I have just visited a maker of network switches. They need a plug-in 1000BASE-LX SFP transceiver: one full-duplex gigabit port at 1310 nm over 10 km of single-mode fibre. Volume is about 200,000 a year. It is a mid-priced product in a crowded market, so cost matters, but a dead link costs them more.

Technicians swap it live, by feel, in dark, crowded panels. One finger must release it with 10 N at most, with the ports still closed against dust. It then pulls out with 12.5 N or less and goes in with 18 N or less. Latched, it holds 90 N. Expect about fifty swaps in its life.

Fixed by the switch and by SFF-8432, INF-8074 and IEC 61754-20, in mm:
- Cage opening 14 × 8.95; body 13.55 × 8.55, 47.5 from stop to rear.
- Nose in service: at most 10 long, 14 wide, 2.1 above and 1.4 below the body, contact springs excepted.
- A sprung cage tongue under the body has a triangular hole for a post up to 2.65 wide and 2.6 long. The post's front is 2.45 to 2.65 behind the stop. It stands 0.4 to 0.75 proud, and no more than flush when released.
- Host connector: card edge 9.2 × 1.0, 2.25 above the underside, ending 3.2 inside the rear, 20 contacts at 0.8 pitch. The last 10.4 is open underneath, at least 11.9 wide.
- Duplex LC plug: 4.69 square ports at 6.25 pitch, 1.25 ferrules, mating plane 9.9 behind the catch.

Supply is 3.3 V, 1 W at most, at 0 to 70 °C, with no cooling of its own. The case must earth to the cage mouth on the top and both sides, yet stay insulated from signal ground. Mass is 20 g at most.

We have the usual shop for this trade: board assembly, clean-room bonding, laser welding, machining and test. Outside suppliers do pressing, moulding, turning, metal injection moulding, casting, springs, ceramics, plating, printing and semiconductors.

The designer's answer:

Heights are above the underside of the body and lengths are from the cage stop, in mm, unless I say otherwise.

## What the standards leave free

The body, the card edge, the ports and the post are fixed. I can choose how to fill the space between them. Three load cases matter:

- **Pull on a latched module:** 90 N on the post.
- **Pull on the open handle:** 12.5 N.
- **Plug thrust:** about 5 N from each LC ferrule, pushing rearward.

Width is the tightest dimension. Two ports, 4.74 at the mouth and 6.25 apart, span 10.99. That leaves 1.28 a side for a wall, a spring and a handle.

## Main choices

| Question | Chosen | Alternative | Why the alternative loses |
|---|---|---|---|
| Body | One metal casting | Plastic core in a sheet sleeve | The latch presses on its bearings at 42 MPa (45 N / (0.9 × 1.2)), where plastic creeps. Plastic also carries heat and shields poorly. |
| Latch | Post on a rocker | Fixed post, with a wedge that lifts the cage tongue | A 30° wedge needs 1.1 of travel for a 0.65 lift, scrapes on the tongue and wants its own guide and return spring. |
| Laser alignment | Separate ring between laser and fibre | One butt joint | The joint can slide for centring, but the focus would then rest on the stacked tolerances of can and barrel. |
| Handle bar | Bare 0.8 wire, 1.8 above the body; the model still shows a sleeve | 1.8 sleeve on the wire | Bare wire is hard to find by feel, but the sleeve stands 2.8 above the body, where 2.1 is allowed. |

## A post that pulls itself in

The rocker turns on two 1.2 rods, 3.2 ahead of the stop. The post's front face leans by 11°. From the rods to the middle of that face the line slopes by atan(0.825 / 5.83) = 8°, so a pull turns the post further into the tongue. At the very tip the slope is 11.3°, so the tongue must bear at mid-height or nearer the root.

The rods sit in bearings that open to the front, and the closed rear ends take the pull. The weakest section is the neck before the post, 4.0 wide and 0.98 thick. The pull passes about 1.1 below its middle: 90 × 1.1 / (4.0 × 0.98² / 6) + 90 / (4.0 × 0.98) ≈ 180 MPa. Zinc yields near 220 MPa when cool but about a fifth lower at 70 °C, so the neck has no margin when warm. It must be thicker, or the rocker steel. Each rod sees 45 × 0.55 / (π × 1.2³ / 32) ≈ 146 MPa.

A ramp at the post's rear, about 23° steep, lifts it over the tongue on insertion.

## One finger, one swing

The bail is 0.8 wire with a cranked axle. Over 90° its cranks drop 0.59. After 0.15 of lash they press the rocker's arm down by 0.44 at 2.54 from the rods, which turns it 10°. The post rises about 1.0 and needs 0.65 to be flush. The cranks finish near dead centre, so the spring hardly pushes the bail back.

The return spring is a leaf cut from the bottom cover. With a rigid root it would press with about 2 N; the floor behind it bends too, so I estimate 0.7 to 1 N, to be tested. Shut, each leg sits behind a jamb and must spread by 0.25 to leave it. I estimate 3 to 4 N at the grip.

A pull on the open bail bends each leg by 6.25 N × 3.7 = 23 N·mm, or 460 MPa in the wire. Hard stainless wire takes that.

## Holding light on a 9 µm core

No turned fit centres a laser on a single-mode core, so the transmitter is aligned while lit. The ring slides across the receptacle's end for centring, and the laser barrel slides in the ring for focus. Then both are laser welded.

The photodiode is a far larger target. Its barrel is centred and welded straight to an identical receptacle, and its can is glued in with insulating epoxy. Both receptacles have 3.0 necks that drop into slots in a bulkhead about 1.0 thick. Their front flanges carry the plug thrust into the casting.

## A card between two fixed ends

The card is 11.4 wide and narrows to the 9.2 edge. Its front is stepped, so that each can has 3.0 for its leads. Two 1.4 ribs in 1.55 notches take the plugging force. They have 0.075 of play a side against 0.1 at the screw, so they touch first.

## Materials and processes at 200,000 a year

| Piece | Material | Process | What it asks of the shape |
|---|---|---|---|
| Housing | Zinc, nickel plated | Hot-chamber die casting, three slides | Open underneath, draft 0.2° in the ports |
| Latch rocker | Zinc, nickel plated | Die casting | Drawn along its rods, which frees the post's rake |
| Cover 0.2, grounding clip 0.12 | Stainless 301 | Progressive die | One thickness, springs cut from the strip |
| Bail | Stainless 301 wire | Wire forming | One bend radius |
| Bail grip | PA6 | Moulded over the wire | Round, wire in the parting face |
| Retainer | PBT-GF30 V0 | Injection moulding | Short draws |
| Receptacles, barrels, ring | Stainless 304 | Turning from bar | Weldable steel, plain steps |
| Board | FR4, four layers | Etched, reflowed | Bevelled edge |
| Dust plug | TPE | Injection moulding | Cored pegs |
| Labels | PET | Die cutting | Round corners |

Bought parts are the laser in a TO-56 can, the photodiode with amplifier in a TO-46 can, the zirconia sleeves, the fibre stubs and an M1.6 × 4 screw. The board's chips and other components are bought too, but are not drawn.

## Assembly from underneath

1. Build, align and fix both optical units, and solder them to the board. Set the resistors and write the memory now, because the housing will cover them.
2. Lay this group in the upturned housing and drive the screw.
3. Fit the bail with its grip, and slide the rocker back into its bearings.
4. Drop in the retainer. Its horns keep the rocker from creeping forward by more than 0.12.
5. Lay on the cover and slide it 0.7 forward until its tabs click.
6. Tuck in the grounding clip's rear ends and snap its hooks under the rim.
7. Test, label and plug.

## Check against the brief

| Target | Verdict |
|---|---|
| Body 13.55 × 8.55 × 47.5 | **Missed** at the side label, which makes it 13.65 wide; the cover must be marked instead |
| Nose length, width, depth below | Met with the bail shut: 8.8, 13.8 over the bail, 0.9. During release the leaf dips to about 1.2, but the legs spread to about 14.3: **missed**, so the jambs may spread them by only 0.1 a side |
| Nose 2.1 above the body | **Missed: 2.8 over the grip**. The sleeve must go, so that the bare wire lies on the bridge at 1.8; whether a finger still finds and hooks it in the dark has to be tested |
| Post position and height | Height met: 0.55 to 0.65 proud; clear of the underside when released. Length met: 2.45. Position not shown: 2.47 to 2.64 with play leaves 0.01 for casting tolerance. The 2.65 width leaves none, so play and width must shrink |
| Card edge and rear opening | Edge met: 2.25 up, 3.2 inside. Opening 10.4 long and 12.2 wide, narrowing to 11.9 at its roof, which leaves no margin for casting tolerance, so it must grow; the 20 contacts, staggered for live swaps, are left to the board's artwork |
| LC ports | Met: 6.25 pitch, plane 9.9 behind the catch. The ports are 4.69 at mid-depth but 4.64 at the bulkhead, to be checked against the standard's tolerance |
| Hold 90 N | Not shown at 70 °C, where the rocker's neck reaches yield; to be tested once it is stronger |
| 18 N in, 12.5 N out, 10 N to release | To be tested |
| Release with the ports closed | Not shown: the grip clears the dust plug by 0.18, but the legs by only 0.05 a side, less than a soft moulding varies. The plug's head must be narrower |
| Fifty swaps | To be tested on the leaf and clip |
| Earth to the cage mouth | Met at the sides with the body centred: fingers stand 0.22 a side beyond the opening. **Missed** on top, where the arches stand 0.28 beyond it but touch the cage 14 behind the stop, and with the body hard over, where the far finger can lose contact: the body moves (14 − 13.55) / 2 = 0.225. The clip needs top springs that touch at the mouth, and side fingers that stand out by 0.225 plus the tolerances; their room, their stress when pressed flush and their share of the 18 N in and the 12.5 N out have to be worked out |
| Case insulated from signal ground | To be tested; the cover's lip ends 0.6 below the card, but the tightest gap is the 0.05 of glue around the photodiode's can |
| 10 km link, 1 W, 0 to 70 °C | To be tested; I expect 0.7 W |
| 20 g | Met: 16 g |
| Cost | Not costed |

The grip's extra height buys feel, but as drawn it must be checked against closely stacked cages. I don't accept it.

I accept the first three of these weak spots:
- A fitted fibre plug blocks the bail, so the fibre comes out first.
- The casting is only 0.47 thick beside the laser's header.
- The bulkhead's two slots, 3.1 to 3.4 wide, are filled with plastic and leak some interference, still to be measured.
- The cover's tabs are bent hard as it slides on. A tab alone would see about 1,270 MPa, and hard 301 yields near 1,000, so the cover's walls must spread too. This one stays open: their share has to be worked out, or the tabs must reach in less. Check on the first covers that the tabs still spring back into their windows.

Several points are still to be drawn in the model that follows, and all hold up its release:

- the height of the handle bar, without the grip that the materials table and step 3 still list
- the clip's contacts at the cage mouth
- the changes named above to rocker, jambs, rear opening, side label, dust plug and tabs

design.py (build123d, millimetres) builds the pieces and their assembly, and ends with product, the parts list, where each made piece names the folder of its shop programs. Its other words: bodies: what moves as one, the first standing still; joins: how the copies of a body hold; joints: a tree, each at 0 in the pose drawn; holds_by: the pair that keeps a setting, or hand, or load; loose: taken away before the rest moves; flexible: thin and springy; stops: copies that meet at the end of a range; followers: pushed along until they touch; order: each copy with the way it comes from, and how far; show: about six seconds of the product at work; stands: false if it is held, hung or bolted down; mounted: what a wall, door or bench holds; bends: pressed aside as the other moves; part_of: the larger machine; in_place: wound, tied or threaded where it sits; limbs: a latch, tab or flap that bends as part of its piece; yearly: how many are made in a year; spec: the ratings, loads, sizes and flows of such a product; turn: leaves its place by turning; tools: tool points with their payload.

FILE: design.py
"""1000BASE-LX SFP transceiver. x across, y from the cage stop to the rear, z from the underside of the nose."""
from math import atan2, degrees, radians, tan

from build123d import *


# Body, to SFF-8432
HALF_W, BODY_H, REAR_Y = 13.55 / 2, 8.55, 47.5
BOTTOM_Z = 0.9
TOP_Z = BOTTOM_Z + BODY_H
OPENING_Y, OPENING_X, OPENING_Z = 37.1, 6.1, 6.5  # room for the host's connector, which is 5.4 high
HEEL_Y, HEEL_Z = 42.4, 5.7  # slanted rear corner
EDGE_R = 0.4
ROOM_X, CEILING_Z, DRAFT = 5.95, 8.6, 1.5
REAR_POCKET_X, REAR_WALL = 5.0, 1.5
RECESS_X, RECESS_Z = 6.55, 9.25  # floors under cover, clip and top label
BAY_X, BAY_Y, BAY_Z, BAY_DRAFT = 5.98, (7.2, 16.2), 8.0, 0.3  # the walls are thinner beside the optics
NICHE_X, NICHE_Y, NICHE_Z = 6.08, (14.0, 15.9), 6.8  # room for the laser's header

# Nose
FRONT_Y, BRIDGE_Y, BRIDGE_Z = -8.8, (-2.7, 0), 10.4
CHEEK_X, JAMB_X, JAMB_Z = 6.05, (6.2, 6.35), 7.8  # the jambs before the bail's grooves are set in from the feet, so that the legs spring over them
BROW_Y, BROW_Z, LEDGE_Y, LEDGE_Z = -8.2, 8.6, -6.6, (9.9, 10.5)
FOOT_Y, SKID_X, STOP_X, STOP_Y = -7.0, 5.8, 3.4, -2.0
LIP_Y, LIP_Z = -7.9, 0.6  # lips under the rocker's front bar
MOUTH_X, CHANNEL_X, CHANNEL_Z, LAND_Z = 4.4, 2.8, 2.5, 0.9  # room for the rocker and over the leaf's wings
BEARING_Y, BEARING_PLAY, TAIL_ROOM_Y, TAIL_ROOM_Z = -3.7, 0.1, -0.8, 3.7

# Duplex LC receptacle, to IEC 61754-20
PORT, PORT_X, AXIS_Z, PORT_DRAFT = 4.69, 6.25 / 2, 5.55, 0.2
CATCH_Y, CATCH_Z, LEVER_W, RAIL_W, RAIL_Z = -4.5, 9.45, 3.0, 3.6, 8.45
RAMP_Z, RAMP_Y = 9.8, 2.8  # the roof rises with the plug's lever
FOCUS_Y = CATCH_Y + 9.9
FLOOR_Z, FLOOR_END_Y = AXIS_Z - PORT / 2, 1.0
BULKHEAD_Y, SADDLE_D, SADDLE_MOUTH = (5.2, 6.2), 3.1, 3.5
FERRULE_D, SNOUT_D, SNOUT_L = 1.25, 2.9, 4.0

# Optical units, measured from the ferrule's end
FLANGE_D, FLANGE_AT, NECK_D, NECK = 4.2, -1.0, 3.0, (-0.25, 1.05)
MOUTH_D, MOUTH_L, CHAMBER_D, SLEEVE_D, SLEEVE = 1.35, 0.4, 1.7, 1.62, (-3.5, 1.5)
COLLAR_D, COLLAR_AT, RECEPTACLE_END = 2.0, 1.6, 2.6
RING_D, RING_L, RING_WALL, SPIGOT_D, SPIGOT_PLAY, APERTURE_D = 4.2, 2.4, 0.6, 3.5, 0.04, 2.0  # the focus is welded through the ring's thin sleeve
BARREL_AT, SHOULDER_AT, HEADER_AT, BARREL_D, BARREL_BORE, BARREL_DEPTH = 3.6, 5.6, 8.9, 5.4, 3.7, 2.6
TO56 = dict(header=(5.6, 1.2), cap=(3.55, 2.4), lens=1.5, circle=2.0)
TO46 = dict(header=(5.4, 0.4), cap=(4.7, 2.4), lens=1.5, circle=2.54)
SOCKET_D, SOCKET_BORE, SOCKET_L, DIODE_AT = 5.5, 4.8, 3.5, 6.5
LEAD_D, LEAD_GAP, LEAD_LAP, LEAD_KNEE, LEAD_R = 0.45, 3.0, 2.0, 1.3, 0.7

# Card, to INF-8074
CARD_T, CARD_Z, CARD_END_Y, TONGUE_W, CARD_BEVEL = 1.0, BOTTOM_Z + 2.25, REAR_Y - 3.2, 9.2, 0.3
CARD_X, TONGUE_Y, STEP_X, CARD_R = 5.7, 36.0, 0.4, 0.5
LASER_EDGE_Y = FOCUS_Y + HEADER_AT + TO56["header"][1] + LEAD_GAP
RECEIVER_EDGE_Y = FOCUS_Y + DIODE_AT + TO46["header"][1] + LEAD_GAP
SCREW_Y, SCREW_D, SCREW_HOLE, BOSS_D, TAP_DRILL, TAP_DEPTH, DRILL_DEPTH = 32.5, 1.6, 1.8, 3.2, 1.25, 3.6, 4.2
SEAT_X, SEAT_Y, SEAT_L = 5.2, (23.5, 31.3), 2.0
KEY_Y, KEY_D, KEY_PLAY = 34.0, 1.4, 0.15  # ribs in notches of the card take the plugging force

# Bail; its grip stands higher than the 2.1 that SFF-8432 gives a nose
WIRE_D, WIRE_R, BAIL_X, SWING = 0.8, 0.8, 6.5, 90
GRIP_D, GRIP_L = 1.8, 12.4  # it shrinks onto the wire, and reaches into the corners, which key it
AXLE_Y, AXLE_Z, KNEE_Z, HANDLE_Y = -5.8, CHANNEL_Z - WIRE_D / 2, 7.4, -2.1
HANDLE_Z = BRIDGE_Z + GRIP_D / 2 + 0.05  # the bridge takes a push on the grip
CRANK_X, THROW, CRANK_DIP, CRANK_LASH = (1.0, 2.6, 3.55), 0.65, 5, 0.15  # at the stop the cranks stand near dead centre
LEAN = degrees(atan2(HANDLE_Y - AXLE_Y, HANDLE_Z - KNEE_Z))
CRANK = Vector(0, -THROW, 0).rotate(Axis.X, CRANK_DIP)
HALF_BAIL = [*[(x, CRANK.Y, CRANK.Z) for x in CRANK_X[:2]], (CRANK_X[2], 0, 0), (BAIL_X, 0, 0), (BAIL_X, 0, KNEE_Z - AXLE_Z), (BAIL_X, HANDLE_Y - AXLE_Y, HANDLE_Z - AXLE_Z)]
BAIL_PATH = [*HALF_BAIL, *[(-x, y, z) for x, y, z in reversed(HALF_BAIL)]]
BAIL_PLACE, GRIP_PLACE = Location((0, AXLE_Y, AXLE_Z)), Location((0, HANDLE_Y, HANDLE_Z), (90 - LEAN, 0, 0))

# Rocker; its post is to SFF-8432, 2.45 to 2.65 behind the stop
PIVOT_Y, ROD_D, ROD_X, KEEL_Z, TILT = -3.2, 1.2, 3.7, 0.8, 11.5
PIVOT_Z, HUB_Z = KEEL_Z + ROD_D / 2, KEEL_Z + ROD_D
POST_Y, POST_L, POST_W, POST_TIP_W, POST_H = 2.57, 2.45, 2.65, 1.2, 0.65
POST_RAKE = 11  # the face leans so far that a pull turns the post into the cage's tongue
ARM_X, TAIL_Z, PAD_Y = 2.7, (2.35, 2.1, 1.7), -7.3
WAIST_X, WAIST_R, WAIST_PLAY = 2.0, (4.0, 5.4), 0.12  # the retainer's horns reach into its waist and keep the rods in their bearings
BAR_X, CHIN_Z = 4.25, 1.0
BAR_Z = (1.8, 2.4)

# Cover
COVER_R, COVER_T, COVER_Y, WALL_Z, EAR_Y, EAR_Z = 0.8, 0.2, (6.9, 33.8), 7.9, (15.0, 23.0), 8.6
COVER_X, COVER_Z, RIM_Z = HALF_W - COVER_T / 2, BOTTOM_Z + COVER_T / 2, BOTTOM_Z + COVER_T
APRON_X, APRON_Y, FLOOR_X, TAIL_LIP_Z, NOTCH_L, PILOT_D, PILOT_Y = 5.7, 0.4, 5.5, 2.55, 1.0, 1.5, 34.5  # the lip stays clear of the card's tracks under a finger
LEAF_X, LEAF_Z, LEAF_TIP_Y = 2.5, 0.6, -7.6
WING_X, WING_Y = 5.5, (-6.8, -4.6)  # the wings end before the rocker's bearings
LEAF_PRELOAD = 3.5  # degrees that the leaf is bent further up than it sits
TOE_X, TOE_L, TOE_ROOM_Z = 4.0, 0.7, 1.5  # the cover slides forward, its toes into pockets of the stop blocks
TAB_Y, TAB_W, TAB_Z, TAB_IN, TAB_SLIT, TAB_PLAY = 19.5, 1.6, (3.2, 7.6), 0.45, 0.8, 0.15
TAB_WINDOW = (TAB_Y - TAB_W / 2 - 2 * TAB_PLAY, TAB_Y + TAB_W / 2 + TAB_PLAY), (TAB_Z[0] - TAB_PLAY, TAB_Z[1] - 0.2)
COVER_SECTION = [(-COVER_X, EAR_Z), (-COVER_X, COVER_Z), (COVER_X, COVER_Z), (COVER_X, EAR_Z)]
COVER_SPINE = [(LEAF_TIP_Y, LEAF_Z), (-1.0, LEAF_Z), (0.1, COVER_Z), (OPENING_Y - COVER_T / 2, COVER_Z), (OPENING_Y - COVER_T / 2, TAIL_LIP_Z)]
SPINE_R = [COVER_R, COVER_R, 1.2]
TAB_PATH = [(COVER_X, TAB_Z[1] + 0.3), (COVER_X, TAB_Z[1] - 0.1), (COVER_X - TAB_IN, TAB_Z[0])]
LEAF_PLAN = [(LEAF_X, LEAF_TIP_Y, 0.3), (LEAF_X, WING_Y[0], 0.3), (WING_X, WING_Y[0], 1), (WING_X, WING_Y[1], 1), (LEAF_X, WING_Y[1], 0.4), (LEAF_X, APRON_Y, 0.6)]
TOE_PLAN = [(TOE_X, APRON_Y, 0.4), (TOE_X, -TOE_L, 0.2), (APRON_X, -TOE_L, 0.2)]
APRON_PLAN = [(APRON_X, COVER_Y[0] - 0.9), (FLOOR_X, COVER_Y[0] - 0.5)]
POST_HOLE = [(1.55, POST_Y - WAIST_PLAY - TOE_L - 0.1, 0.4), (1.55, POST_Y + 1.0), (0.8, POST_Y + POST_L + 0.3, 0.2)]

# Grounding clip
CLIP_R, CLIP_T, CLIP_X, CLIP_Y, HOOK_X = 0.5, 0.12, 6.66, (0.5, 5.4), 5.85
CLIP_PRELOAD = 1  # degrees that each side is bent further than it sits
CLIP_Z, HOOK_Z = RECESS_Z + CLIP_T / 2, RIM_Z - CLIP_T / 2  # the hooks lie beside the cover, within the body's height
FLAP_Y, FLAP_Z, FLAP_CORNER, FLAP_RELIEF = -3.8, (1.1, 8.1), 1.3, (0.1, 1.8)
PLATE_X, PLATE_Y, PLATE_END_X, LUG_X, LUG_Y = 5.6, (0.1, 7.4, 20.6), 4.7, 1.3, 22.1
RIB_Y, TUCK_Y, TUCK_R = 23.5, (22.4, 23.1, 24.1), 0.75  # the plate's ends dip through slits and hook under the rib
ARCH_X, ARCH_W, ARCH_Y, ARCH_ANGLE, ARCH_R, SLIT = 2.4, 2.3, (8.8, 19.2), 15, 18, 0.35
FINGER_Z, FINGER_Y, FINGER_W, WINDOW_W, CREST_Y = 4.7, (-2.3, 3.1), (1.7, 2.6), (2.8, 3.7), (-0.6, 0.6)
FINGER_OUT, ROOT_Y, ROOT_SLIT = 0.5, 4.1, 0.25  # slits lengthen the finger, so that it springs back when pressed flush
CLIP_SECTION = [(0, CLIP_Z), (CLIP_X, CLIP_Z), (CLIP_X, HOOK_Z), (HOOK_X, HOOK_Z)]
FLAP_PLAN = [(CLIP_Y[0], FLAP_Z[1]), (FLAP_Y + FLAP_CORNER, FLAP_Z[1], 0.5), (FLAP_Y, FLAP_Z[1] - FLAP_CORNER, 0.5), (FLAP_Y, FLAP_Z[0], 0.5),
             (FLAP_RELIEF[0], FLAP_Z[0], 0.1), (*FLAP_RELIEF, 0.1), (CLIP_Y[0], FLAP_RELIEF[1])]
BROW_PLAN = [(0, PLATE_Y[0]), (PLATE_X, PLATE_Y[0], 0.15), (PLATE_X, CLIP_Y[0])]
PLATE_PLAN = [(PLATE_X - 0.4, CLIP_Y[1]), (PLATE_X - 0.4, PLATE_Y[1], 0.15), (PLATE_X, PLATE_Y[1], 0.15), (PLATE_X, PLATE_Y[2], 0.3), (PLATE_END_X, PLATE_Y[2], 0.3)]
TUCK_X, NOTCH_Y = (LUG_X + 0.2, PLATE_END_X), LUG_Y - 0.2
TUCK_PATH = [(NOTCH_Y, CLIP_Z), (TUCK_Y[0], CLIP_Z), *[(y, CEILING_Z - CLIP_T / 2) for y in TUCK_Y[1:]]]
ARCH_RISE = (ARCH_Y[1] - ARCH_Y[0]) / 2 * tan(radians(ARCH_ANGLE))
ARCH_PATH = [(ARCH_Y[1] + 0.3, CLIP_Z), (ARCH_Y[1], CLIP_Z), (sum(ARCH_Y) / 2, CLIP_Z + ARCH_RISE), (ARCH_Y[0], CLIP_Z)]
FINGER_PATH = [(CLIP_X, ROOT_Y), (CLIP_X, FINGER_Y[1] - 0.3), *[(CLIP_X + FINGER_OUT, y) for y in CREST_Y[::-1]], (CLIP_X + 0.2, FINGER_Y[0] + 0.7)]
FINGER_PLAN = [*[(w / 2, y) for w, y in zip(FINGER_W, FINGER_Y)], (FINGER_W[1] / 2, ROOT_Y)]
WINDOW_PLAN = [*[(w / 2, y, 0.15) for w, y in zip(WINDOW_W, FINGER_Y)], *[(FINGER_W[1] / 2 + ROOT_SLIT, y) for y in (FINGER_Y[1], ROOT_Y)]]

# Labels, plug
LABEL_T, LABEL_R = 0.1, 1.0
TOP_LABEL, TOP_LABEL_Y, PANEL_X, PANEL_Y = (9.6, 19.0), 34.4, 5.2, (24.6, 45.2)
SIDE_LABEL, SIDE_LABEL_AT = (30.0, 6.0), (21.0, 5.2)
HEAD_Y, HEAD_Z, FACE_Z = -11.0, (2.8, 9.5), (6.1, 9.3)
HEAD_X = CHEEK_X
GROOVE_Z, GROOVE_PITCH, GROOVE_L, GROOVE_W = 7.6, 0.9, 10.6, 0.45
PEG_W, PEG_L, PEG_BORE, BEAD_SPAN, BEAD_D, BEAD_L, BEAD_PITCH = 4.6, 11.5, 3.1, 4.95, 0.6, 4.0, 2.8

CUT = Mode.SUBTRACT


def span(u, v, r=0, mode=Mode.ADD):
    """A rectangle from u[0] to u[1] and from v[0] to v[1]."""
    with Locations((sum(u) / 2, sum(v) / 2)):
        size = abs(u[1] - u[0]), abs(v[1] - v[0])
        RectangleRounded(*size, r, mode=mode) if r else Rectangle(*size, mode=mode)


def outline(*corners, mode=Mode.ADD):
    """A polygon through (u, v) or (u, v, radius) corners, whichever way they run."""
    area = sum(a[0] * b[1] - a[1] * b[0] for a, b in zip(corners, corners[1:] + corners[:1]))
    with BuildSketch() as shape:
        Polygon(*[c[:2] for c in corners[:: 1 if area > 0 else -1]], align=None)
        for u, v, r in (c for c in corners if len(c) == 3):
            fillet(shape.vertices().sort_by_distance((u, v))[0], r)
    add(shape.sketch, mode=mode)


def both_sides(half):
    return [*half, *[(-u, *rest) for u, *rest in reversed(half)]]


def across(y):
    """The sketch plane (x, z) at y. It faces the front."""
    return Plane.XZ.offset(-y)


def strip(plane, path, t, radii):
    """The section of bent sheet: path is its middle line, radii are inside."""
    with BuildSketch(plane) as section:
        with BuildLine():
            FilletPolyline(*path, radius=[r + t / 2 for r in radii] if isinstance(radii, list) else radii + t / 2)
        trace(line_width=t)
    return section.sketch


def turned(*corners):
    """A solid of revolution about z through (diameter, z) corners."""
    with BuildPart() as part:
        with BuildSketch(Plane.XZ):
            outline(*[(d / 2, z) for d, z in corners])
        revolve(axis=Axis.Z)
    return part.part


def port_room():
    """The right LC port with its guide rails, and the way for the plug's lever between the catches and under the bridge."""
    mouth = PORT + (BULKHEAD_Y[0] - FRONT_Y) * tan(radians(PORT_DRAFT))
    with BuildPart() as room:
        with BuildSketch(across(FRONT_Y)), Locations((PORT_X, AXIS_Z)):
            RectangleRounded(mouth, mouth, 0.4)
            span((-RAIL_W / 2, RAIL_W / 2), (0, BROW_Z + 0.08 - AXIS_Z))
        extrude(amount=FRONT_Y - BULKHEAD_Y[0], taper=PORT_DRAFT)
        # the ledges press the lever's ears down, until they spring up behind the catch
        with BuildSketch(Plane.YZ.offset(PORT_X)):
            outline((FRONT_Y, RAIL_Z), (BRIDGE_Y[1] - 0.5, RAIL_Z), (BRIDGE_Y[0], CATCH_Z), (CATCH_Y, CATCH_Z), (LEDGE_Y, LEDGE_Z[0]), (FRONT_Y, LEDGE_Z[0]))
        extrude(amount=mouth / 2, both=True)
        with BuildSketch(Plane.YZ.offset(PORT_X)):
            outline((FRONT_Y, RAIL_Z), (RAMP_Y, RAIL_Z), (RAMP_Y, BROW_Z), (BRIDGE_Y[0], RAMP_Z), (BRIDGE_Y[0], HANDLE_Z), (FRONT_Y, HANDLE_Z))
        extrude(amount=LEVER_W / 2, both=True)
    return room.part

def make_housing():
    cover_end = COVER_Y[1] + NOTCH_L
    with BuildPart() as housing:
        # right half, from its side outline
        with BuildSketch(Plane.YZ):
            outline((FRONT_Y, 0), (0, 0), (0, RIM_Z), (cover_end, RIM_Z), (cover_end, BOTTOM_Z), (HEEL_Y, BOTTOM_Z), (REAR_Y, HEEL_Z),
                    (REAR_Y, TOP_Z), (BRIDGE_Y[1], TOP_Z), (BRIDGE_Y[1], BRIDGE_Z), (BRIDGE_Y[0], BRIDGE_Z), (BRIDGE_Y[0], BROW_Z),
                    (CATCH_Y, BROW_Z), (CATCH_Y, LEDGE_Z[1]), (LEDGE_Y, LEDGE_Z[1]), (LEDGE_Y, LEDGE_Z[0] + 0.2), (BROW_Y, BROW_Z), (FRONT_Y, BROW_Z))
        extrude(amount=HALF_W)
        side = housing.faces().sort_by(Axis.X)[-1].edges()
        top_edges = side.filter_by(Axis.Y).filter_by_position(Axis.Z, TOP_Z - 0.1, BRIDGE_Z + 0.1)
        fillet(top_edges + side.filter_by(Axis.Z).sort_by(Axis.Y)[:1] + housing.edges().filter_by(Axis.X).group_by(Axis.Y)[-1].sort_by(Axis.Z)[-1:], EDGE_R)
        # cheek that the bail sweeps: its rear wall stops the bail shut, and the foot's top stops it open
        back, lean = AXLE_Y + WIRE_D / 2, tan(radians(LEAN))
        with BuildSketch(Plane.YZ.offset(CHEEK_X)):
            outline((FRONT_Y, AXLE_Z - WIRE_D / 2), (back, AXLE_Z - WIRE_D / 2), (back, KNEE_Z - 0.2),
                    (back + lean * (HANDLE_Z - KNEE_Z + 0.2), HANDLE_Z), (FRONT_Y, HANDLE_Z))
        extrude(amount=1, mode=CUT)
        # jamb: the leg clicks into the groove behind it
        click = AXLE_Y - WIRE_D / 2 - 0.05
        with BuildSketch(Plane.XY.offset(AXLE_Z - WIRE_D / 2)):
            outline((CHEEK_X, click + JAMB_X[1] - CHEEK_X), (JAMB_X[1], click), (JAMB_X[1], FOOT_Y + 0.2), (JAMB_X[0], FRONT_Y + 0.2), (CHEEK_X, FRONT_Y))
        extrude(amount=JAMB_Z - AXLE_Z + WIRE_D / 2)
        # hollow for optics and card, with the card's seats and key
        with BuildPart(mode=CUT) as room:
            with BuildSketch(Plane.XY.offset(BOTTOM_Z)):
                span((-ROOM_X, ROOM_X), (BULKHEAD_Y[1] - 0.1, cover_end + 0.5))
            extrude(amount=CEILING_Z - BOTTOM_Z, taper=DRAFT)
            fillet(room.edges().filter_by_position(Axis.Z, BOTTOM_Z + 1, TOP_Z), EDGE_R)
        with BuildSketch(Plane.XY.offset(CEILING_Z)):
            for y in SEAT_Y:
                span((SEAT_X - 0.15, RECESS_X), (y - SEAT_L / 2, y + SEAT_L / 2), EDGE_R)
        extrude(amount=CARD_Z + CARD_T - CEILING_Z, taper=DRAFT)
        with BuildSketch(Plane.XY.offset(CARD_Z)), Locations((CARD_X, KEY_Y)):
            Circle(KEY_D / 2)
        extrude(amount=CEILING_Z - CARD_Z, taper=-DRAFT)
        with BuildSketch(Plane.XY.offset(RIM_Z + COVER_R)):
            span((0, BAY_X), BAY_Y, EDGE_R)
        extrude(amount=BAY_Z - RIM_Z - COVER_R, taper=BAY_DRAFT, mode=CUT)
        # recesses in the side for clip and cover
        with BuildSketch(Plane.YZ.offset(RECESS_X)):
            low, high, front = BOTTOM_Z, FLAP_Z[1] + 0.2, FLAP_Y - 0.3
            outline((front, low), (CLIP_Y[1] + 0.1, low), (CLIP_Y[1] + 0.1, TOP_Z), (BRIDGE_Y[1], TOP_Z), (BRIDGE_Y[1], high),
                    (front + FLAP_CORNER, high), (front, high - FLAP_CORNER))
            span((COVER_Y[0] - 0.1, cover_end), (0, WALL_Z + TAB_PLAY))
            span((EAR_Y[0] - 0.1, EAR_Y[1] + TOE_L + 0.1), (0, EAR_Z + TAB_PLAY))
        extrude(amount=1, mode=CUT)
        with BuildSketch(Plane.YZ.offset(CHEEK_X)):
            span((FINGER_Y[0], ROOT_Y), (FINGER_Z - WINDOW_W[1] / 2, FINGER_Z + WINDOW_W[1] / 2), 0.4)
        extrude(amount=1, mode=CUT)
        with BuildSketch(Plane.YZ.offset(SEAT_X)):
            span(*TAB_WINDOW)
        extrude(amount=2, mode=CUT)
        with BuildSketch(Plane.YZ.offset(STOP_X)):
            span((-TOE_L, APRON_Y), (BOTTOM_Z, TOE_ROOM_Z))
        extrude(amount=HALF_W, mode=CUT)
        # recesses in the top for clip and label
        with BuildSketch(Plane.XY.offset(RECESS_Z)):
            span((0, HALF_W), (BRIDGE_Y[1], CLIP_Y[1] + 0.1))
            span((0, PLATE_X + 0.25), (BRIDGE_Y[1], RIB_Y))
            span((0, LUG_X), (LUG_Y, PANEL_Y[0]), mode=CUT)
            span((-PANEL_X, PANEL_X), PANEL_Y, 0.4)
        extrude(amount=1, mode=CUT)
        # slit for the clip's end, and a window under the clip where the lever's ramp meets the roof
        with BuildSketch(Plane.XY.offset(RECESS_Z)):
            span((LUG_X, PLATE_END_X + 0.2), (LUG_Y, RIB_Y))
            span((PORT_X - LEVER_W / 2, PORT_X + LEVER_W / 2), (BRIDGE_Y[1], RAMP_Y))
        extrude(amount=RAIL_Z - RECESS_Z, mode=CUT)
        # corners rounded under the clip's bends
        with BuildSketch(across(CLIP_Y[1] + 0.1)):
            span((CHEEK_X - 0.5, HALF_W), (BOTTOM_Z, TOP_Z))
            span((0, RECESS_X), (RIM_Z, RECESS_Z), CLIP_R, CUT)
        extrude(amount=CLIP_Y[1] + 0.1 - BRIDGE_Y[1], mode=CUT)
        # opening for the host's connector
        with BuildSketch(Plane.XY.offset(BOTTOM_Z)):
            span((-OPENING_X, OPENING_X), (cover_end, REAR_Y + 1))
        extrude(amount=OPENING_Z - BOTTOM_Z, taper=DRAFT, mode=CUT)
        with BuildSketch(Plane.XY.offset(OPENING_Z)):
            span((-REAR_POCKET_X, REAR_POCKET_X), (cover_end - 1, REAR_Y - REAR_WALL), 1)
        extrude(amount=CEILING_Z - OPENING_Z, taper=DRAFT, mode=CUT)
        # the side wall ends short of the cover's bend
        with BuildSketch(Plane.YZ.offset(SEAT_X)):
            span((COVER_Y[0] - 0.1, cover_end), (0, RIM_Z + COVER_R))
        extrude(amount=2, mode=CUT)
        add(port_room(), mode=CUT)
        # open floor for the retainer; a flared slot in the bulkhead leads the optical unit to its saddle
        with BuildSketch(Plane.YZ):
            outline((FLOOR_END_Y, RIM_Z), (BULKHEAD_Y[0] + 0.2, RIM_Z), (BULKHEAD_Y[0], RIM_Z + 0.6), (BULKHEAD_Y[0], FLOOR_Z + 0.4), (FLOOR_END_Y, FLOOR_Z + 0.4))
        extrude(amount=PORT_X + PORT / 2 + 0.03, mode=CUT)
        with BuildSketch(across(BULKHEAD_Y[1] + 0.5)), Locations((PORT_X, AXIS_Z)):
            Circle(SADDLE_D / 2)
            Trapezoid(SADDLE_MOUTH, AXIS_Z, degrees(atan2(2 * AXIS_Z, SADDLE_MOUTH - SADDLE_D)), align=(Align.CENTER, Align.MAX))
        extrude(amount=BULKHEAD_Y[1] + 0.5 - BULKHEAD_Y[0], mode=CUT)
        # underside of the nose: room for the leaf, the rocker and its front bar
        with BuildSketch(Plane.XY):
            span((0, SKID_X), (FOOT_Y, BEARING_Y))
        extrude(amount=LAND_Z, mode=CUT)
        with BuildSketch(Plane.XY):
            span((0, STOP_X), (STOP_Y, 0))
        extrude(amount=RIM_Z + 0.05, mode=CUT)
        with BuildSketch(Plane.XY):
            span((0, CHANNEL_X), (FRONT_Y, FLOOR_END_Y))
            span((0, MOUTH_X), (LIP_Y, BEARING_Y))
            span((0, SKID_X), (AXLE_Y - (WIRE_D + BEARING_PLAY) / 2, back + BEARING_PLAY / 2))  # slot for the bail's axle
        extrude(amount=CHANNEL_Z, mode=CUT)
        with BuildSketch(Plane.XY):
            span((0, CHANNEL_X), (TAIL_ROOM_Y, BULKHEAD_Y[0]))
        extrude(amount=TAIL_ROOM_Z, mode=CUT)
        with BuildSketch(Plane.XY):
            span((SKID_X, HALF_W), (FOOT_Y, back))
        extrude(amount=AXLE_Z + WIRE_R - 0.1, mode=CUT)
        with BuildSketch(across(LIP_Y)):
            span((0, MOUTH_X), (LIP_Z, CHANNEL_Z))
        extrude(amount=LIP_Y - FRONT_Y, mode=CUT)
        # the rod's bearing opens to the front: its floor carries the release, and its end the pull on the post
        bore = ROD_D + BEARING_PLAY
        with BuildSketch(Plane.YZ), Locations((PIVOT_Y, KEEL_Z + bore / 2)):
            Circle(bore / 2)
            span((-bore, 0), (-bore / 2, bore / 2))
        extrude(amount=ROD_X + 0.2, mode=CUT)
        mirror(about=Plane.YZ)
        # niche in the left wall
        with BuildSketch(Plane.XY.offset(RIM_Z + COVER_R)):
            span((-NICHE_X, 0), NICHE_Y, 0.1)
        extrude(amount=NICHE_Z - RIM_Z - COVER_R, taper=BAY_DRAFT, mode=CUT)
        # boss for the card's screw
        with BuildSketch(Plane.XY.offset(CARD_Z + CARD_T)), Locations((0, SCREW_Y)):
            Circle(BOSS_D / 2)
        extrude(amount=CEILING_Z - CARD_Z - CARD_T, taper=-DRAFT)
        with Locations((0, SCREW_Y, CARD_Z + CARD_T)):
            add(turned((0, 0), (SCREW_D, 0), (SCREW_D, TAP_DEPTH), (TAP_DRILL, TAP_DEPTH), (TAP_DRILL, DRILL_DEPTH), (0, DRILL_DEPTH + 0.3 * TAP_DRILL)), mode=CUT)
    return housing.part


def make_cover():
    with BuildPart() as cover:
        # floor with leaf tongue and rear lip; the toes beside the leaf stay flat
        extrude(strip(Plane.YZ, COVER_SPINE, COVER_T, SPINE_R), amount=APRON_X, both=True)
        with BuildSketch(Plane.XY.offset(RIM_Z)) as toes:
            span(((LEAF_X + TOE_X) / 2, APRON_X), (STOP_Y, APRON_Y))
            mirror(about=Plane.YZ)
        extrude(amount=-RIM_Z, mode=CUT)
        extrude(toes.sketch, amount=COVER_T, dir=(0, 0, -1))
        with BuildSketch():
            outline(*both_sides([*LEAF_PLAN, *TOE_PLAN, *APRON_PLAN, (FLOOR_X, OPENING_Y + 1)]))
        extrude(amount=TOP_Z, mode=Mode.INTERSECT)
        # side walls
        extrude(strip(across(COVER_Y[1]), COVER_SECTION, COVER_T, COVER_R), amount=COVER_Y[1] - COVER_Y[0], dir=(0, -1, 0))
        with BuildSketch(Plane.YZ):
            span((0, EAR_Y[0]), (WALL_Z, TOP_Z))
            span((EAR_Y[1], REAR_Y), (WALL_Z, TOP_Z))
            span((TAB_Y - TAB_W / 2 - TAB_SLIT, TAB_Y + TAB_W / 2 + TAB_SLIT), (TAB_Z[0] - TAB_SLIT, TAB_Z[1]))
        extrude(amount=HALF_W, both=True, mode=CUT)
        mirror(extrude(strip(across(TAB_Y), TAB_PATH, COVER_T, COVER_R), amount=TAB_W / 2, both=True), Plane.YZ)
        # holes for the post and for the die's pilot, notch in the lip
        with BuildSketch():
            outline(*both_sides(POST_HOLE))
            with Locations((0, PILOT_Y)):
                Circle(PILOT_D / 2)
        extrude(amount=TAIL_LIP_Z, mode=CUT)
        with BuildSketch(across(OPENING_Y)), Locations((0, TAIL_LIP_Z)):
            Circle(PILOT_D / 2)
        extrude(amount=1, mode=CUT)
    return cover.part


def make_grounding_clip():
    with BuildPart() as clip:
        # right half: band with its hook, flap and top plate
        extrude(strip(across(CLIP_Y[1]), CLIP_SECTION, CLIP_T, CLIP_R), amount=CLIP_Y[1] - CLIP_Y[0], dir=(0, -1, 0))
        with BuildSketch(Plane.YZ.offset(CLIP_X)):
            outline(*FLAP_PLAN)
        extrude(amount=CLIP_T / 2, both=True)
        with BuildSketch(Plane.XY.offset(CLIP_Z)):
            outline(*BROW_PLAN, *PLATE_PLAN, (PLATE_END_X, NOTCH_Y), (0, NOTCH_Y))
            span((ARCH_X - ARCH_W / 2 - SLIT, ARCH_X + ARCH_W / 2 + SLIT), (ARCH_Y[0] - 0.7, ARCH_Y[1] + 0.2), mode=CUT)
        extrude(amount=CLIP_T / 2, both=True)
        # hooked end and arch
        extrude(strip(Plane.YZ.offset(TUCK_X[0]), TUCK_PATH, CLIP_T, TUCK_R), amount=TUCK_X[1] - TUCK_X[0], dir=(1, 0, 0))
        extrude(strip(Plane.YZ.offset(ARCH_X), ARCH_PATH, CLIP_T, [CLIP_R, ARCH_R]), amount=ARCH_W / 2, both=True)
        # side window and finger
        with BuildSketch(Plane.YZ.offset(CLIP_X)), Locations((0, FINGER_Z)):
            outline(*[(y, z, *r) for z, y, *r in both_sides(WINDOW_PLAN)])
        extrude(amount=CLIP_T, both=True, mode=CUT)
        with BuildPart():
            extrude(strip(Plane.XY.offset(FINGER_Z), FINGER_PATH, CLIP_T, CLIP_R), amount=FINGER_W[1] / 2, both=True)
            with BuildSketch(Plane.YZ), Locations((0, FINGER_Z)):
                outline(*[(y, z) for z, y in both_sides(FINGER_PLAN)])
            extrude(amount=2 * HALF_W, mode=Mode.INTERSECT)
        mirror(about=Plane.YZ)
    return clip.part


def make_bail():
    with BuildPart() as bail:
        with BuildLine() as path:
            FilletPolyline(*BAIL_PATH, radius=WIRE_R)
        with BuildSketch(path.wire() ^ 0):
            Circle(WIRE_D / 2)
        sweep(path=path.wire())
    return bail.part


def make_bail_grip():
    with BuildPart() as grip:
        with BuildSketch(Plane.YZ):
            Circle(GRIP_D / 2)
        extrude(amount=GRIP_L / 2, both=True)
        fillet(grip.edges().filter_by(GeomType.CIRCLE), 0.2)
        add(GRIP_PLACE.inverse() * BAIL_PLACE * make_bail(), mode=CUT)
    return grip.part


def make_rocker():
    pad, deck, belly, tip = LEAF_Z + COVER_T / 2, AXLE_Z - WIRE_D / 2 + CRANK.Z - CRANK_LASH, RIM_Z + 0.1, POST_Y + POST_L
    with BuildPart() as rocker:
        # lever: the cranks bear on its deck and the leaf on the pad before them, and its tail rests on the cover
        with BuildSketch(Plane.YZ):
            outline((FRONT_Y, CHIN_Z), (PAD_Y - 0.5, CHIN_Z), (PAD_Y, pad), (PAD_Y + 0.4, pad), (PAD_Y + 0.8, KEEL_Z), (PIVOT_Y + 2, KEEL_Z), (0, belly),
                    (tip - 1, belly), (tip - 0.6, RIM_Z), (tip, RIM_Z), (tip, TAIL_Z[2]), (POST_Y + 0.5, TAIL_Z[1]), (TAIL_ROOM_Y + 1.2, TAIL_Z[0]), (TAIL_ROOM_Y + 0.3, HUB_Z),
                    (PIVOT_Y - 0.3, HUB_Z), (PIVOT_Y - 0.9, deck), (AXLE_Y - 1.1, deck), (AXLE_Y - 1.5, BAR_Z[1]), (FRONT_Y, BAR_Z[1]))
        extrude(amount=ARM_X, both=True)
        # waist, curved about the pivot
        with BuildSketch(Plane.YZ.offset(WAIST_X), Plane.YZ.offset(-ARM_X)), Locations((PIVOT_Y, PIVOT_Z)):
            Circle(WAIST_R[1])
            Circle(WAIST_R[0], mode=CUT)
            span((-WAIST_R[1], 0), (-WAIST_R[1], WAIST_R[1]), mode=CUT)
        extrude(amount=ARM_X - WAIST_X, mode=CUT)
        # front bar and pivot rods
        with BuildSketch(Plane.YZ):
            span((FRONT_Y, LIP_Y), BAR_Z)
        extrude(amount=BAR_X, both=True)
        with BuildSketch(Plane.YZ.offset(ARM_X)), Locations((PIVOT_Y, PIVOT_Z)):
            Circle(ROD_D / 2)
        mirror(extrude(amount=ROD_X - ARM_X), Plane.YZ)
        # latch post: raked at the front, ramped at the rear
        with BuildPart():
            with BuildSketch(Plane.YZ):
                outline((POST_Y + (belly - BOTTOM_Z + POST_H) * tan(radians(POST_RAKE)), belly), (POST_Y, BOTTOM_Z - POST_H, 0.08), (POST_Y + 0.9, BOTTOM_Z - POST_H), (tip, BOTTOM_Z), (tip, belly))
            extrude(amount=POST_W / 2, both=True)
            with BuildSketch():
                outline(*both_sides([(POST_W / 2, POST_Y), (POST_W / 2, POST_Y + 0.9), (POST_TIP_W / 2, tip)]))
            extrude(amount=belly, mode=Mode.INTERSECT)
    return rocker.part

def make_retainer():
    half, tongue = PORT_X + PORT / 2 - 0.1, (PORT_X - NECK_D / 2, PORT_X + NECK_D / 2)
    with BuildPart() as retainer:
        # right half: a finger that closes the port's floor, and the bar behind the bulkhead
        with BuildSketch(Plane.XY.offset(RIM_Z)):
            span((CHANNEL_X, half), (FLOOR_END_Y, BULKHEAD_Y[0] - 0.1))
            span((CHANNEL_X, tongue[1]), (FLOOR_END_Y, BULKHEAD_Y[1]))
            span(tongue, (BULKHEAD_Y[0], BULKHEAD_Y[1] + 1))
            span((0, tongue[1]), (BULKHEAD_Y[1] + 0.1, BULKHEAD_Y[1] + 1))
        extrude(amount=FLOOR_Z - RIM_Z)
        # horn in the rocker's waist
        with BuildSketch(Plane.YZ.offset(CHANNEL_X)):
            span((FLOOR_END_Y, BULKHEAD_Y[0]), (RIM_Z, FLOOR_Z))
            with Locations((PIVOT_Y, PIVOT_Z)):
                Circle(WAIST_R[1] - WAIST_PLAY, mode=Mode.INTERSECT)
        extrude(amount=WAIST_X + 0.15 - CHANNEL_X)
        # tongue that fills the bulkhead's slot and carries the optical unit
        with BuildSketch(across(BULKHEAD_Y[1])):
            span(tongue, (FLOOR_Z, AXIS_Z - 1))
            with Locations((PORT_X, AXIS_Z)):
                Circle(NECK_D / 2, mode=CUT)
        extrude(amount=BULKHEAD_Y[1] - BULKHEAD_Y[0])
        mirror(about=Plane.YZ)
    return retainer.part


def make_receptacle():
    return turned((SNOUT_D - 0.4, -SNOUT_L), (SNOUT_D, 0.2 - SNOUT_L), (SNOUT_D, FLANGE_AT), (FLANGE_D, FLANGE_AT), (FLANGE_D, NECK[0]), (NECK_D, NECK[0]),
                  (NECK_D, NECK[1]), (FLANGE_D, NECK[1]), (FLANGE_D, RECEPTACLE_END), (COLLAR_D, RECEPTACLE_END), (COLLAR_D, COLLAR_AT), (CHAMBER_D, COLLAR_AT),
                  (CHAMBER_D, MOUTH_L - SNOUT_L), (MOUTH_D, MOUTH_L - SNOUT_L), (MOUTH_D, -SNOUT_L))


def make_split_sleeve():
    with BuildPart() as sleeve:
        with BuildSketch(Plane.XY.offset(SLEEVE[0])):
            Circle(SLEEVE_D / 2)
            Circle(FERRULE_D / 2, mode=CUT)
            span((0, SLEEVE_D), (-0.1, 0.1), mode=CUT)
        extrude(amount=SLEEVE[1] - SLEEVE[0])
    return sleeve.part


def make_fibre_stub():
    return turned((0, 0), (FERRULE_D - 0.3, 0), (FERRULE_D, 0.25), (FERRULE_D, COLLAR_AT), (COLLAR_D - 0.1, COLLAR_AT), (COLLAR_D + 0.02, COLLAR_AT + 0.2),
                  (COLLAR_D + 0.02, RECEPTACLE_END), (0, RECEPTACLE_END))


def make_z_ring():
    return turned((APERTURE_D, 0), (RING_D, 0), (RING_D, RING_L), (SPIGOT_D, RING_L), (SPIGOT_D, RING_WALL), (APERTURE_D, RING_WALL))


def make_laser_barrel():
    spigot, floor = SPIGOT_D - SPIGOT_PLAY, HEADER_AT - BARREL_DEPTH
    return turned((APERTURE_D, BARREL_AT), (spigot, BARREL_AT), (spigot, SHOULDER_AT), (BARREL_D, SHOULDER_AT), (BARREL_D, HEADER_AT),
                  (BARREL_BORE, HEADER_AT), (BARREL_BORE, floor), (APERTURE_D, floor))


def make_receiver_barrel():
    return turned((APERTURE_D, 0), (SOCKET_D, 0), (SOCKET_D, SOCKET_L), (SOCKET_BORE, SOCKET_L), (SOCKET_BORE, RING_WALL), (APERTURE_D, RING_WALL))


def can(header, cap, lens, circle):
    """A TO can about z, its cap below z = 0. Three leads are formed onto the card's top, and one onto its underside."""
    top, under, edge = AXIS_Z - CARD_Z - CARD_T - LEAD_D / 2, AXIS_Z - CARD_Z + LEAD_D / 2, header[1] + LEAD_GAP
    with BuildPart() as part:
        add(turned((0, -cap[1]), (cap[0], -cap[1]), (cap[0], 0), (header[0], 0), (header[0], header[1]), (0, header[1])))
        with Locations((0, 0, 0.1 - cap[1])):
            Sphere(lens / 2)
        for x, y, end in ((-circle / 2, 0, top), (circle / 2, 0, top), (0, -circle / 2, top), (0, circle / 2, under)):
            with BuildLine() as lead:
                FilletPolyline((x, y, 0), (x, y, header[1] + LEAD_KNEE), (x, end, edge + (0.3 if end == top else -0.3)), (x, end, edge + LEAD_LAP), radius=LEAD_R)
            with BuildSketch(lead.wire() ^ 0):
                Circle(LEAD_D / 2)
            sweep(path=lead.wire())
    return part.part


def make_laser():
    return can(**TO56)


def make_photodiode():
    return can(**TO46)


def card_plan():
    corners = [(-CARD_X, LASER_EDGE_Y), (STEP_X, LASER_EDGE_Y), (STEP_X, RECEIVER_EDGE_Y), (CARD_X, RECEIVER_EDGE_Y),
               *both_sides([(CARD_X, TONGUE_Y), (TONGUE_W / 2, TONGUE_Y), (TONGUE_W / 2, CARD_END_Y)])]
    with BuildSketch() as plan:
        outline(*[(x, y, CARD_R) for x, y in corners])
        with Locations((0, SCREW_Y)):
            Circle(SCREW_HOLE / 2, mode=CUT)
        with Locations((-CARD_X, KEY_Y), (CARD_X, KEY_Y)):
            Circle((KEY_D + KEY_PLAY) / 2, mode=CUT)
    return plan.face()


def make_board():
    with BuildPart() as board:
        extrude(card_plan(), amount=CARD_T, dir=(0, 0, 1))
        with BuildSketch(Plane.YZ), Locations((CARD_END_Y, 0), (CARD_END_Y, CARD_T)):
            RegularPolygon(CARD_BEVEL, 4)
        extrude(amount=TONGUE_W, both=True, mode=CUT)
    return board.part


def make_screw():  # ISO 7045 M1.6 x 4
    with BuildPart() as screw:
        add(turned((0, -4), (1.2, -4), (SCREW_D, -3.8), (SCREW_D, 0), (3.2, 0), (3.2, 0.6), (2.0, 1.3), (0, 1.3)))
        with BuildSketch(Plane.XY.offset(1.3)):
            Rectangle(1.7, 0.4)
            Rectangle(0.4, 1.7)
        extrude(amount=-0.8, mode=CUT)
    return screw.part


def make_dust_plug():
    with BuildPart() as plug:
        with BuildSketch(Plane.YZ):
            outline((FRONT_Y, HEAD_Z[0]), (FRONT_Y, BROW_Z), (HEAD_Y + 1, HEAD_Z[1]), (HEAD_Y, FACE_Z[1]), (HEAD_Y, FACE_Z[0]), (FRONT_Y - 0.7, HEAD_Z[0]))
        extrude(amount=HEAD_X, both=True)
        fillet(plug.edges().filter_by(lambda e: abs(e.center().X) > HEAD_X - 0.1 and e.center().Y < HEAD_Y + 0.9 and e.length > 2), 0.3)
        with BuildSketch(across(HEAD_Y)), Locations((0, GROOVE_Z)), GridLocations(0, GROOVE_PITCH, 1, 3):
            SlotOverall(GROOVE_L, GROOVE_W)
        extrude(amount=-0.3, mode=CUT)
        # hollow pegs cap the snouts, and short beads on their sides grip the ports
        with BuildSketch(across(FRONT_Y)), Locations((-PORT_X, AXIS_Z), (PORT_X, AXIS_Z)):
            RectangleRounded(PEG_W, PEG_W, 0.6)
        extrude(amount=-PEG_L, taper=0.5)
        chamfer(plug.edges().group_by(Axis.Y)[-1], 0.15)
        with BuildSketch(across(FRONT_Y)), Locations((0, AXIS_Z)), GridLocations(2 * PORT_X, BEAD_PITCH, 2, 2):
            SlotOverall(BEAD_SPAN, BEAD_D)
        extrude(amount=-BEAD_L, taper=0.5)
        with BuildSketch(across(FRONT_Y + PEG_L)), Locations((-PORT_X, AXIS_Z), (PORT_X, AXIS_Z)):
            Circle(PEG_BORE / 2)
        extrude(amount=PEG_L, taper=0.5, mode=CUT)
    return plug.part


def label(size):
    with BuildPart() as part:
        with BuildSketch():
            RectangleRounded(*size, LABEL_R)
        extrude(amount=LABEL_T)
    return part.part


def make_top_label():
    return label(TOP_LABEL)


def make_side_label():
    return label(SIDE_LABEL)


def on_axis(x, along=0):
    return Location((x, FOCUS_Y + along, AXIS_Z), (-90, 0, 0))


if __name__ == "__main__":
    assembly = Compound(children=[
        Location() * make_housing(),  # Housing-1
        Location() * make_cover(),  # Cover-1
        Location() * make_grounding_clip(),  # Grounding spring clip-1
        BAIL_PLACE * make_bail(),  # Bail-1
        GRIP_PLACE * make_bail_grip(),  # Bail grip-1
        Location() * make_rocker(),  # Latch rocker-1
        Location() * make_retainer(),  # Retainer-1
        on_axis(-PORT_X) * make_receptacle(),  # Receptacle-1
        on_axis(-PORT_X) * make_split_sleeve(),  # Split sleeve-1
        on_axis(-PORT_X) * make_fibre_stub(),  # Stub ferrule-1
        on_axis(-PORT_X, RECEPTACLE_END) * make_z_ring(),  # Z-ring-1
        on_axis(-PORT_X) * make_laser_barrel(),  # Laser barrel-1
        on_axis(-PORT_X, HEADER_AT) * make_laser(),  # Laser-1
        on_axis(PORT_X) * make_receptacle(),  # Receptacle-2
        on_axis(PORT_X) * make_split_sleeve(),  # Split sleeve-2
        on_axis(PORT_X) * make_fibre_stub(),  # Stub ferrule-2
        on_axis(PORT_X, RECEPTACLE_END) * make_receiver_barrel(),  # Receiver barrel-1
        on_axis(PORT_X, DIODE_AT) * make_photodiode(),
        Location((0, 0, CARD_Z)) * make_board(),  # Board-1
        Location((0, SCREW_Y, CARD_Z), (180, 0, 0)) * make_screw(),  # Screw-1
        Location() * make_dust_plug(),  # Dust plug-1
        Location((0, TOP_LABEL_Y, RECESS_Z)) * make_top_label(),  # Top label-1
        Plane.YZ.offset(HALF_W).location * Location(SIDE_LABEL_AT) * make_side_label(),  # Side label-1
    ])

FRONT, REAR, UP, DOWN, RIGHT = [0, -1, 0], [0, 1, 0], [0, 0, 1], [0, 0, -1], [1, 0, 0]
product = {
    "name": "1000BASE-LX SFP fibre transceiver",
    "yearly": 200000,
    "part_of": "network switch",
    "stands": False,
    "mounted": ["Housing-1"],
    "pieces": {
        "Housing": {"folder": "housing", "material": "zinc", "finish": "nickel"},
        "Cover": {"folder": "cover", "material": "stainless spring steel 301", "finish": "stainless steel"},
        "Grounding spring clip": {"folder": "grounding_clip", "material": "stainless spring steel 301", "finish": "stainless steel", "flexible": True},
        "Bail": {"folder": "bail", "material": "stainless spring steel 301", "finish": "stainless steel", "flexible": True},
        "Bail grip": {"folder": "bail_grip", "material": "PA6", "finish": "black plastic"},
        "Latch rocker": {"folder": "rocker", "material": "zinc", "finish": "nickel"},
        "Retainer": {"folder": "retainer", "material": "PBT-GF30 V0", "finish": "black plastic"},
        "Receptacle": {"folder": "receptacle", "material": "stainless steel 304", "finish": "stainless steel"},
        "Z-ring": {"folder": "z_ring", "material": "stainless steel 304", "finish": "stainless steel"},
        "Laser barrel": {"folder": "laser_barrel", "material": "stainless steel 304", "finish": "stainless steel"},
        "Receiver barrel": {"folder": "receiver_barrel", "material": "stainless steel 304", "finish": "stainless steel"},
        "Board": {"folder": "board", "material": "FR4", "finish": "green"},
        "Dust plug": {"folder": "dust_plug", "material": "TPE", "finish": "black rubber"},
        "Top label": {"folder": "top_label", "material": "PET", "finish": "white plastic"},
        "Side label": {"folder": "side_label", "material": "PET", "finish": "white plastic"},
        "Split sleeve": {"bought": "zirconia split sleeve for LC ferrules, 1.25 x 1.62 x 5", "material": "zirconia ceramic", "finish": "white ceramic", "grams": 0.03},
        "Stub ferrule": {"bought": "single-mode fibre stub, 1.25 zirconia ferrule in a steel collar", "material": "stainless steel 304", "finish": "stainless steel", "grams": 0.05},  # only the collar is steel
        "Laser": {"bought": "1310 nm Fabry-Perot laser diode with monitor diode, TO-56 with four leads insulated from its case, 0.05 W", "material": "steel", "finish": "gold", "grams": 0.3},
        "Photodiode": {"bought": "1.25 Gb/s InGaAs PIN photodiode with amplifier, TO-46 with ball lens, 3.3 V 0.1 W", "material": "steel", "finish": "gold", "grams": 0.25},
        "Screw": {"bought": "ISO7045 M1.6x4"},
    },
    "bodies": {"frame": ["Housing-1"], "bail": ["Bail-1", "Bail grip-1"], "rocker": ["Latch rocker-1"], "plug": ["Dust plug-1"]},
    "joins": [
        ["Cover-1", "Housing-1", "snap"],
        ["Grounding spring clip-1", "Housing-1", "snap"],
        ["Bail grip-1", "Bail-1", "overmould"],
        *[[f"Stub ferrule-{i}", f"Receptacle-{i}", "press"] for i in (1, 2)],
        *[[f"Split sleeve-{i}", f"Stub ferrule-{i}", "press"] for i in (1, 2)],  # the slit sleeve grips by its own spring, and is drawn as fitted
        ["Z-ring-1", "Receptacle-1", "weld"],  # laser spot welds
        ["Laser barrel-1", "Z-ring-1", "weld"],
        ["Laser-1", "Laser barrel-1", "weld"],
        ["Receiver barrel-1", "Receptacle-2", "weld"],
        ["Photodiode-1", "Receiver barrel-1", "glue"],
        ["Laser-1", "Board-1", "solder"],
        ["Photodiode-1", "Board-1", "solder"],
        ["Top label-1", "Housing-1", "glue"],  # self-adhesive
        ["Side label-1", "Cover-1", "glue"],
    ],
    "joints": [
        {"name": "plug", "type": "slide", "on": "frame", "moves": "plug", "at": [0, FRONT_Y, AXIS_Z], "axis": FRONT, "range": [0, 20], "loose": True},
        {"name": "bail", "type": "hinge", "on": "frame", "moves": "bail", "at": [0, AXLE_Y, AXLE_Z], "axis": RIGHT, "range": [0, SWING], "holds_by": ["Bail-1", "Housing-1"]},
        {"name": "latch", "type": "hinge", "on": "frame", "moves": "rocker", "at": [0, PIVOT_Y, PIVOT_Z], "axis": RIGHT, "range": [0, TILT]},
    ],
    "limbs": [{"name": "leaf", "of": "Cover-1", "box": [[-HALF_W, FRONT_Y, 0], [HALF_W, -TOE_L - 0.05, 2]], "at": [0, APRON_Y, COVER_Z], "axis": RIGHT, "range": [0, 6]}],
    "bends": [["Bail-1", "Housing-1"]],
    "followers": [
        {"joint": "latch", "between": ["Latch rocker-1", "Bail-1"], "toward": -1},
        {"joint": "leaf", "between": ["leaf", "Latch rocker-1"], "toward": -1},
    ],
    "stops": [*[{"joint": "bail", "at": angle, "between": ["Bail-1", "Housing-1"]} for angle in (0, SWING)], {"joint": "latch", "at": 0, "between": ["Latch rocker-1", "Cover-1"]}],
    "order": [
        {"group": "transmitter", "steps": [
            {"put": ["Receptacle-1"]},
            *[{"put": [copy], "from": REAR, "travel": 10} for copy in ("Split sleeve-1", "Stub ferrule-1", "Z-ring-1")],
            {"group": "laser", "steps": [{"put": ["Laser barrel-1"]}, {"put": ["Laser-1"], "from": REAR, "travel": 10}]},
            {"put": ["@laser"], "from": REAR, "travel": 10}]},
        {"group": "receiver", "steps": [
            {"put": ["Receptacle-2"]},
            *[{"put": [copy], "from": REAR, "travel": 10} for copy in ("Split sleeve-2", "Stub ferrule-2", "Receiver barrel-1", "Photodiode-1")]]},
        {"group": "card", "steps": [{"put": ["Board-1"]}, {"put": ["@transmitter"], "from": FRONT, "travel": 15}, {"put": ["@receiver"], "from": FRONT, "travel": 15}]},
        {"put": ["Housing-1"]},
        {"put": ["@card"], "from": DOWN, "travel": 15},  # it comes with its resistors chosen and its memory written
        {"put": ["Screw-1"], "from": DOWN, "travel": 10},
        {"put": ["Bail-1"], "in_place": "opened"},  # it goes in hanging down and is swung up, its legs springing 0.7 over the feet
        {"put": ["Bail grip-1"], "from": UP, "travel": 5},  # it is moulded onto the wire before the bail goes in
        {"put": ["Latch rocker-1"], "path": [[0, -1.25, 0], [0, 0, -8]]},
        {"put": ["Retainer-1"], "from": DOWN, "travel": 10},
        {"put": ["Cover-1"], "path": [[0, TOE_L, 0], [0, 0, -12]]},
        {"put": ["Grounding spring clip-1"], "turn": {"at": [0, RIB_Y, CEILING_Z], "axis": RIGHT, "angle": -35}, "path": [[0, -4, 2.8], [0, 0, 8]]},
        {"put": ["Top label-1"], "from": UP, "travel": 5},
        {"put": ["Side label-1"], "from": RIGHT, "travel": 5},
        {"put": ["Dust plug-1"], "from": FRONT, "travel": 15},
    ],
    "show": [{"move": {"plug": 20}, "seconds": 1.2}, {"move": {"bail": SWING}, "seconds": 1.8}, {"move": {"bail": 0}, "seconds": 1.8}, {"move": {"plug": 0}, "seconds": 1.2}],
    "spec": {
        "mates": [["Housing-1", "SFP module"], ["Housing-1", "LC adapter"]],
        "swap": {"pull": FRONT, "grip": "Bail grip-1", "release": "bail", "tools": False},
        "work": [{"drive": "bail", "by": "finger", "out": "latch", "travel": 9.5}],
        "loads": [{"on": "Latch rocker-1", "newtons": 90, "way": REAR, "at": [0, POST_Y, BOTTOM_Z - POST_H / 2]},
                  {"on": "Bail-1", "newtons": 12.5, "way": UP, "at": [0, HANDLE_Y, HANDLE_Z]}],  # the pull along the legs, which acts with the bail open
        "volts": 3.3, "watts": 0.7, "grams": 16,
    },
}
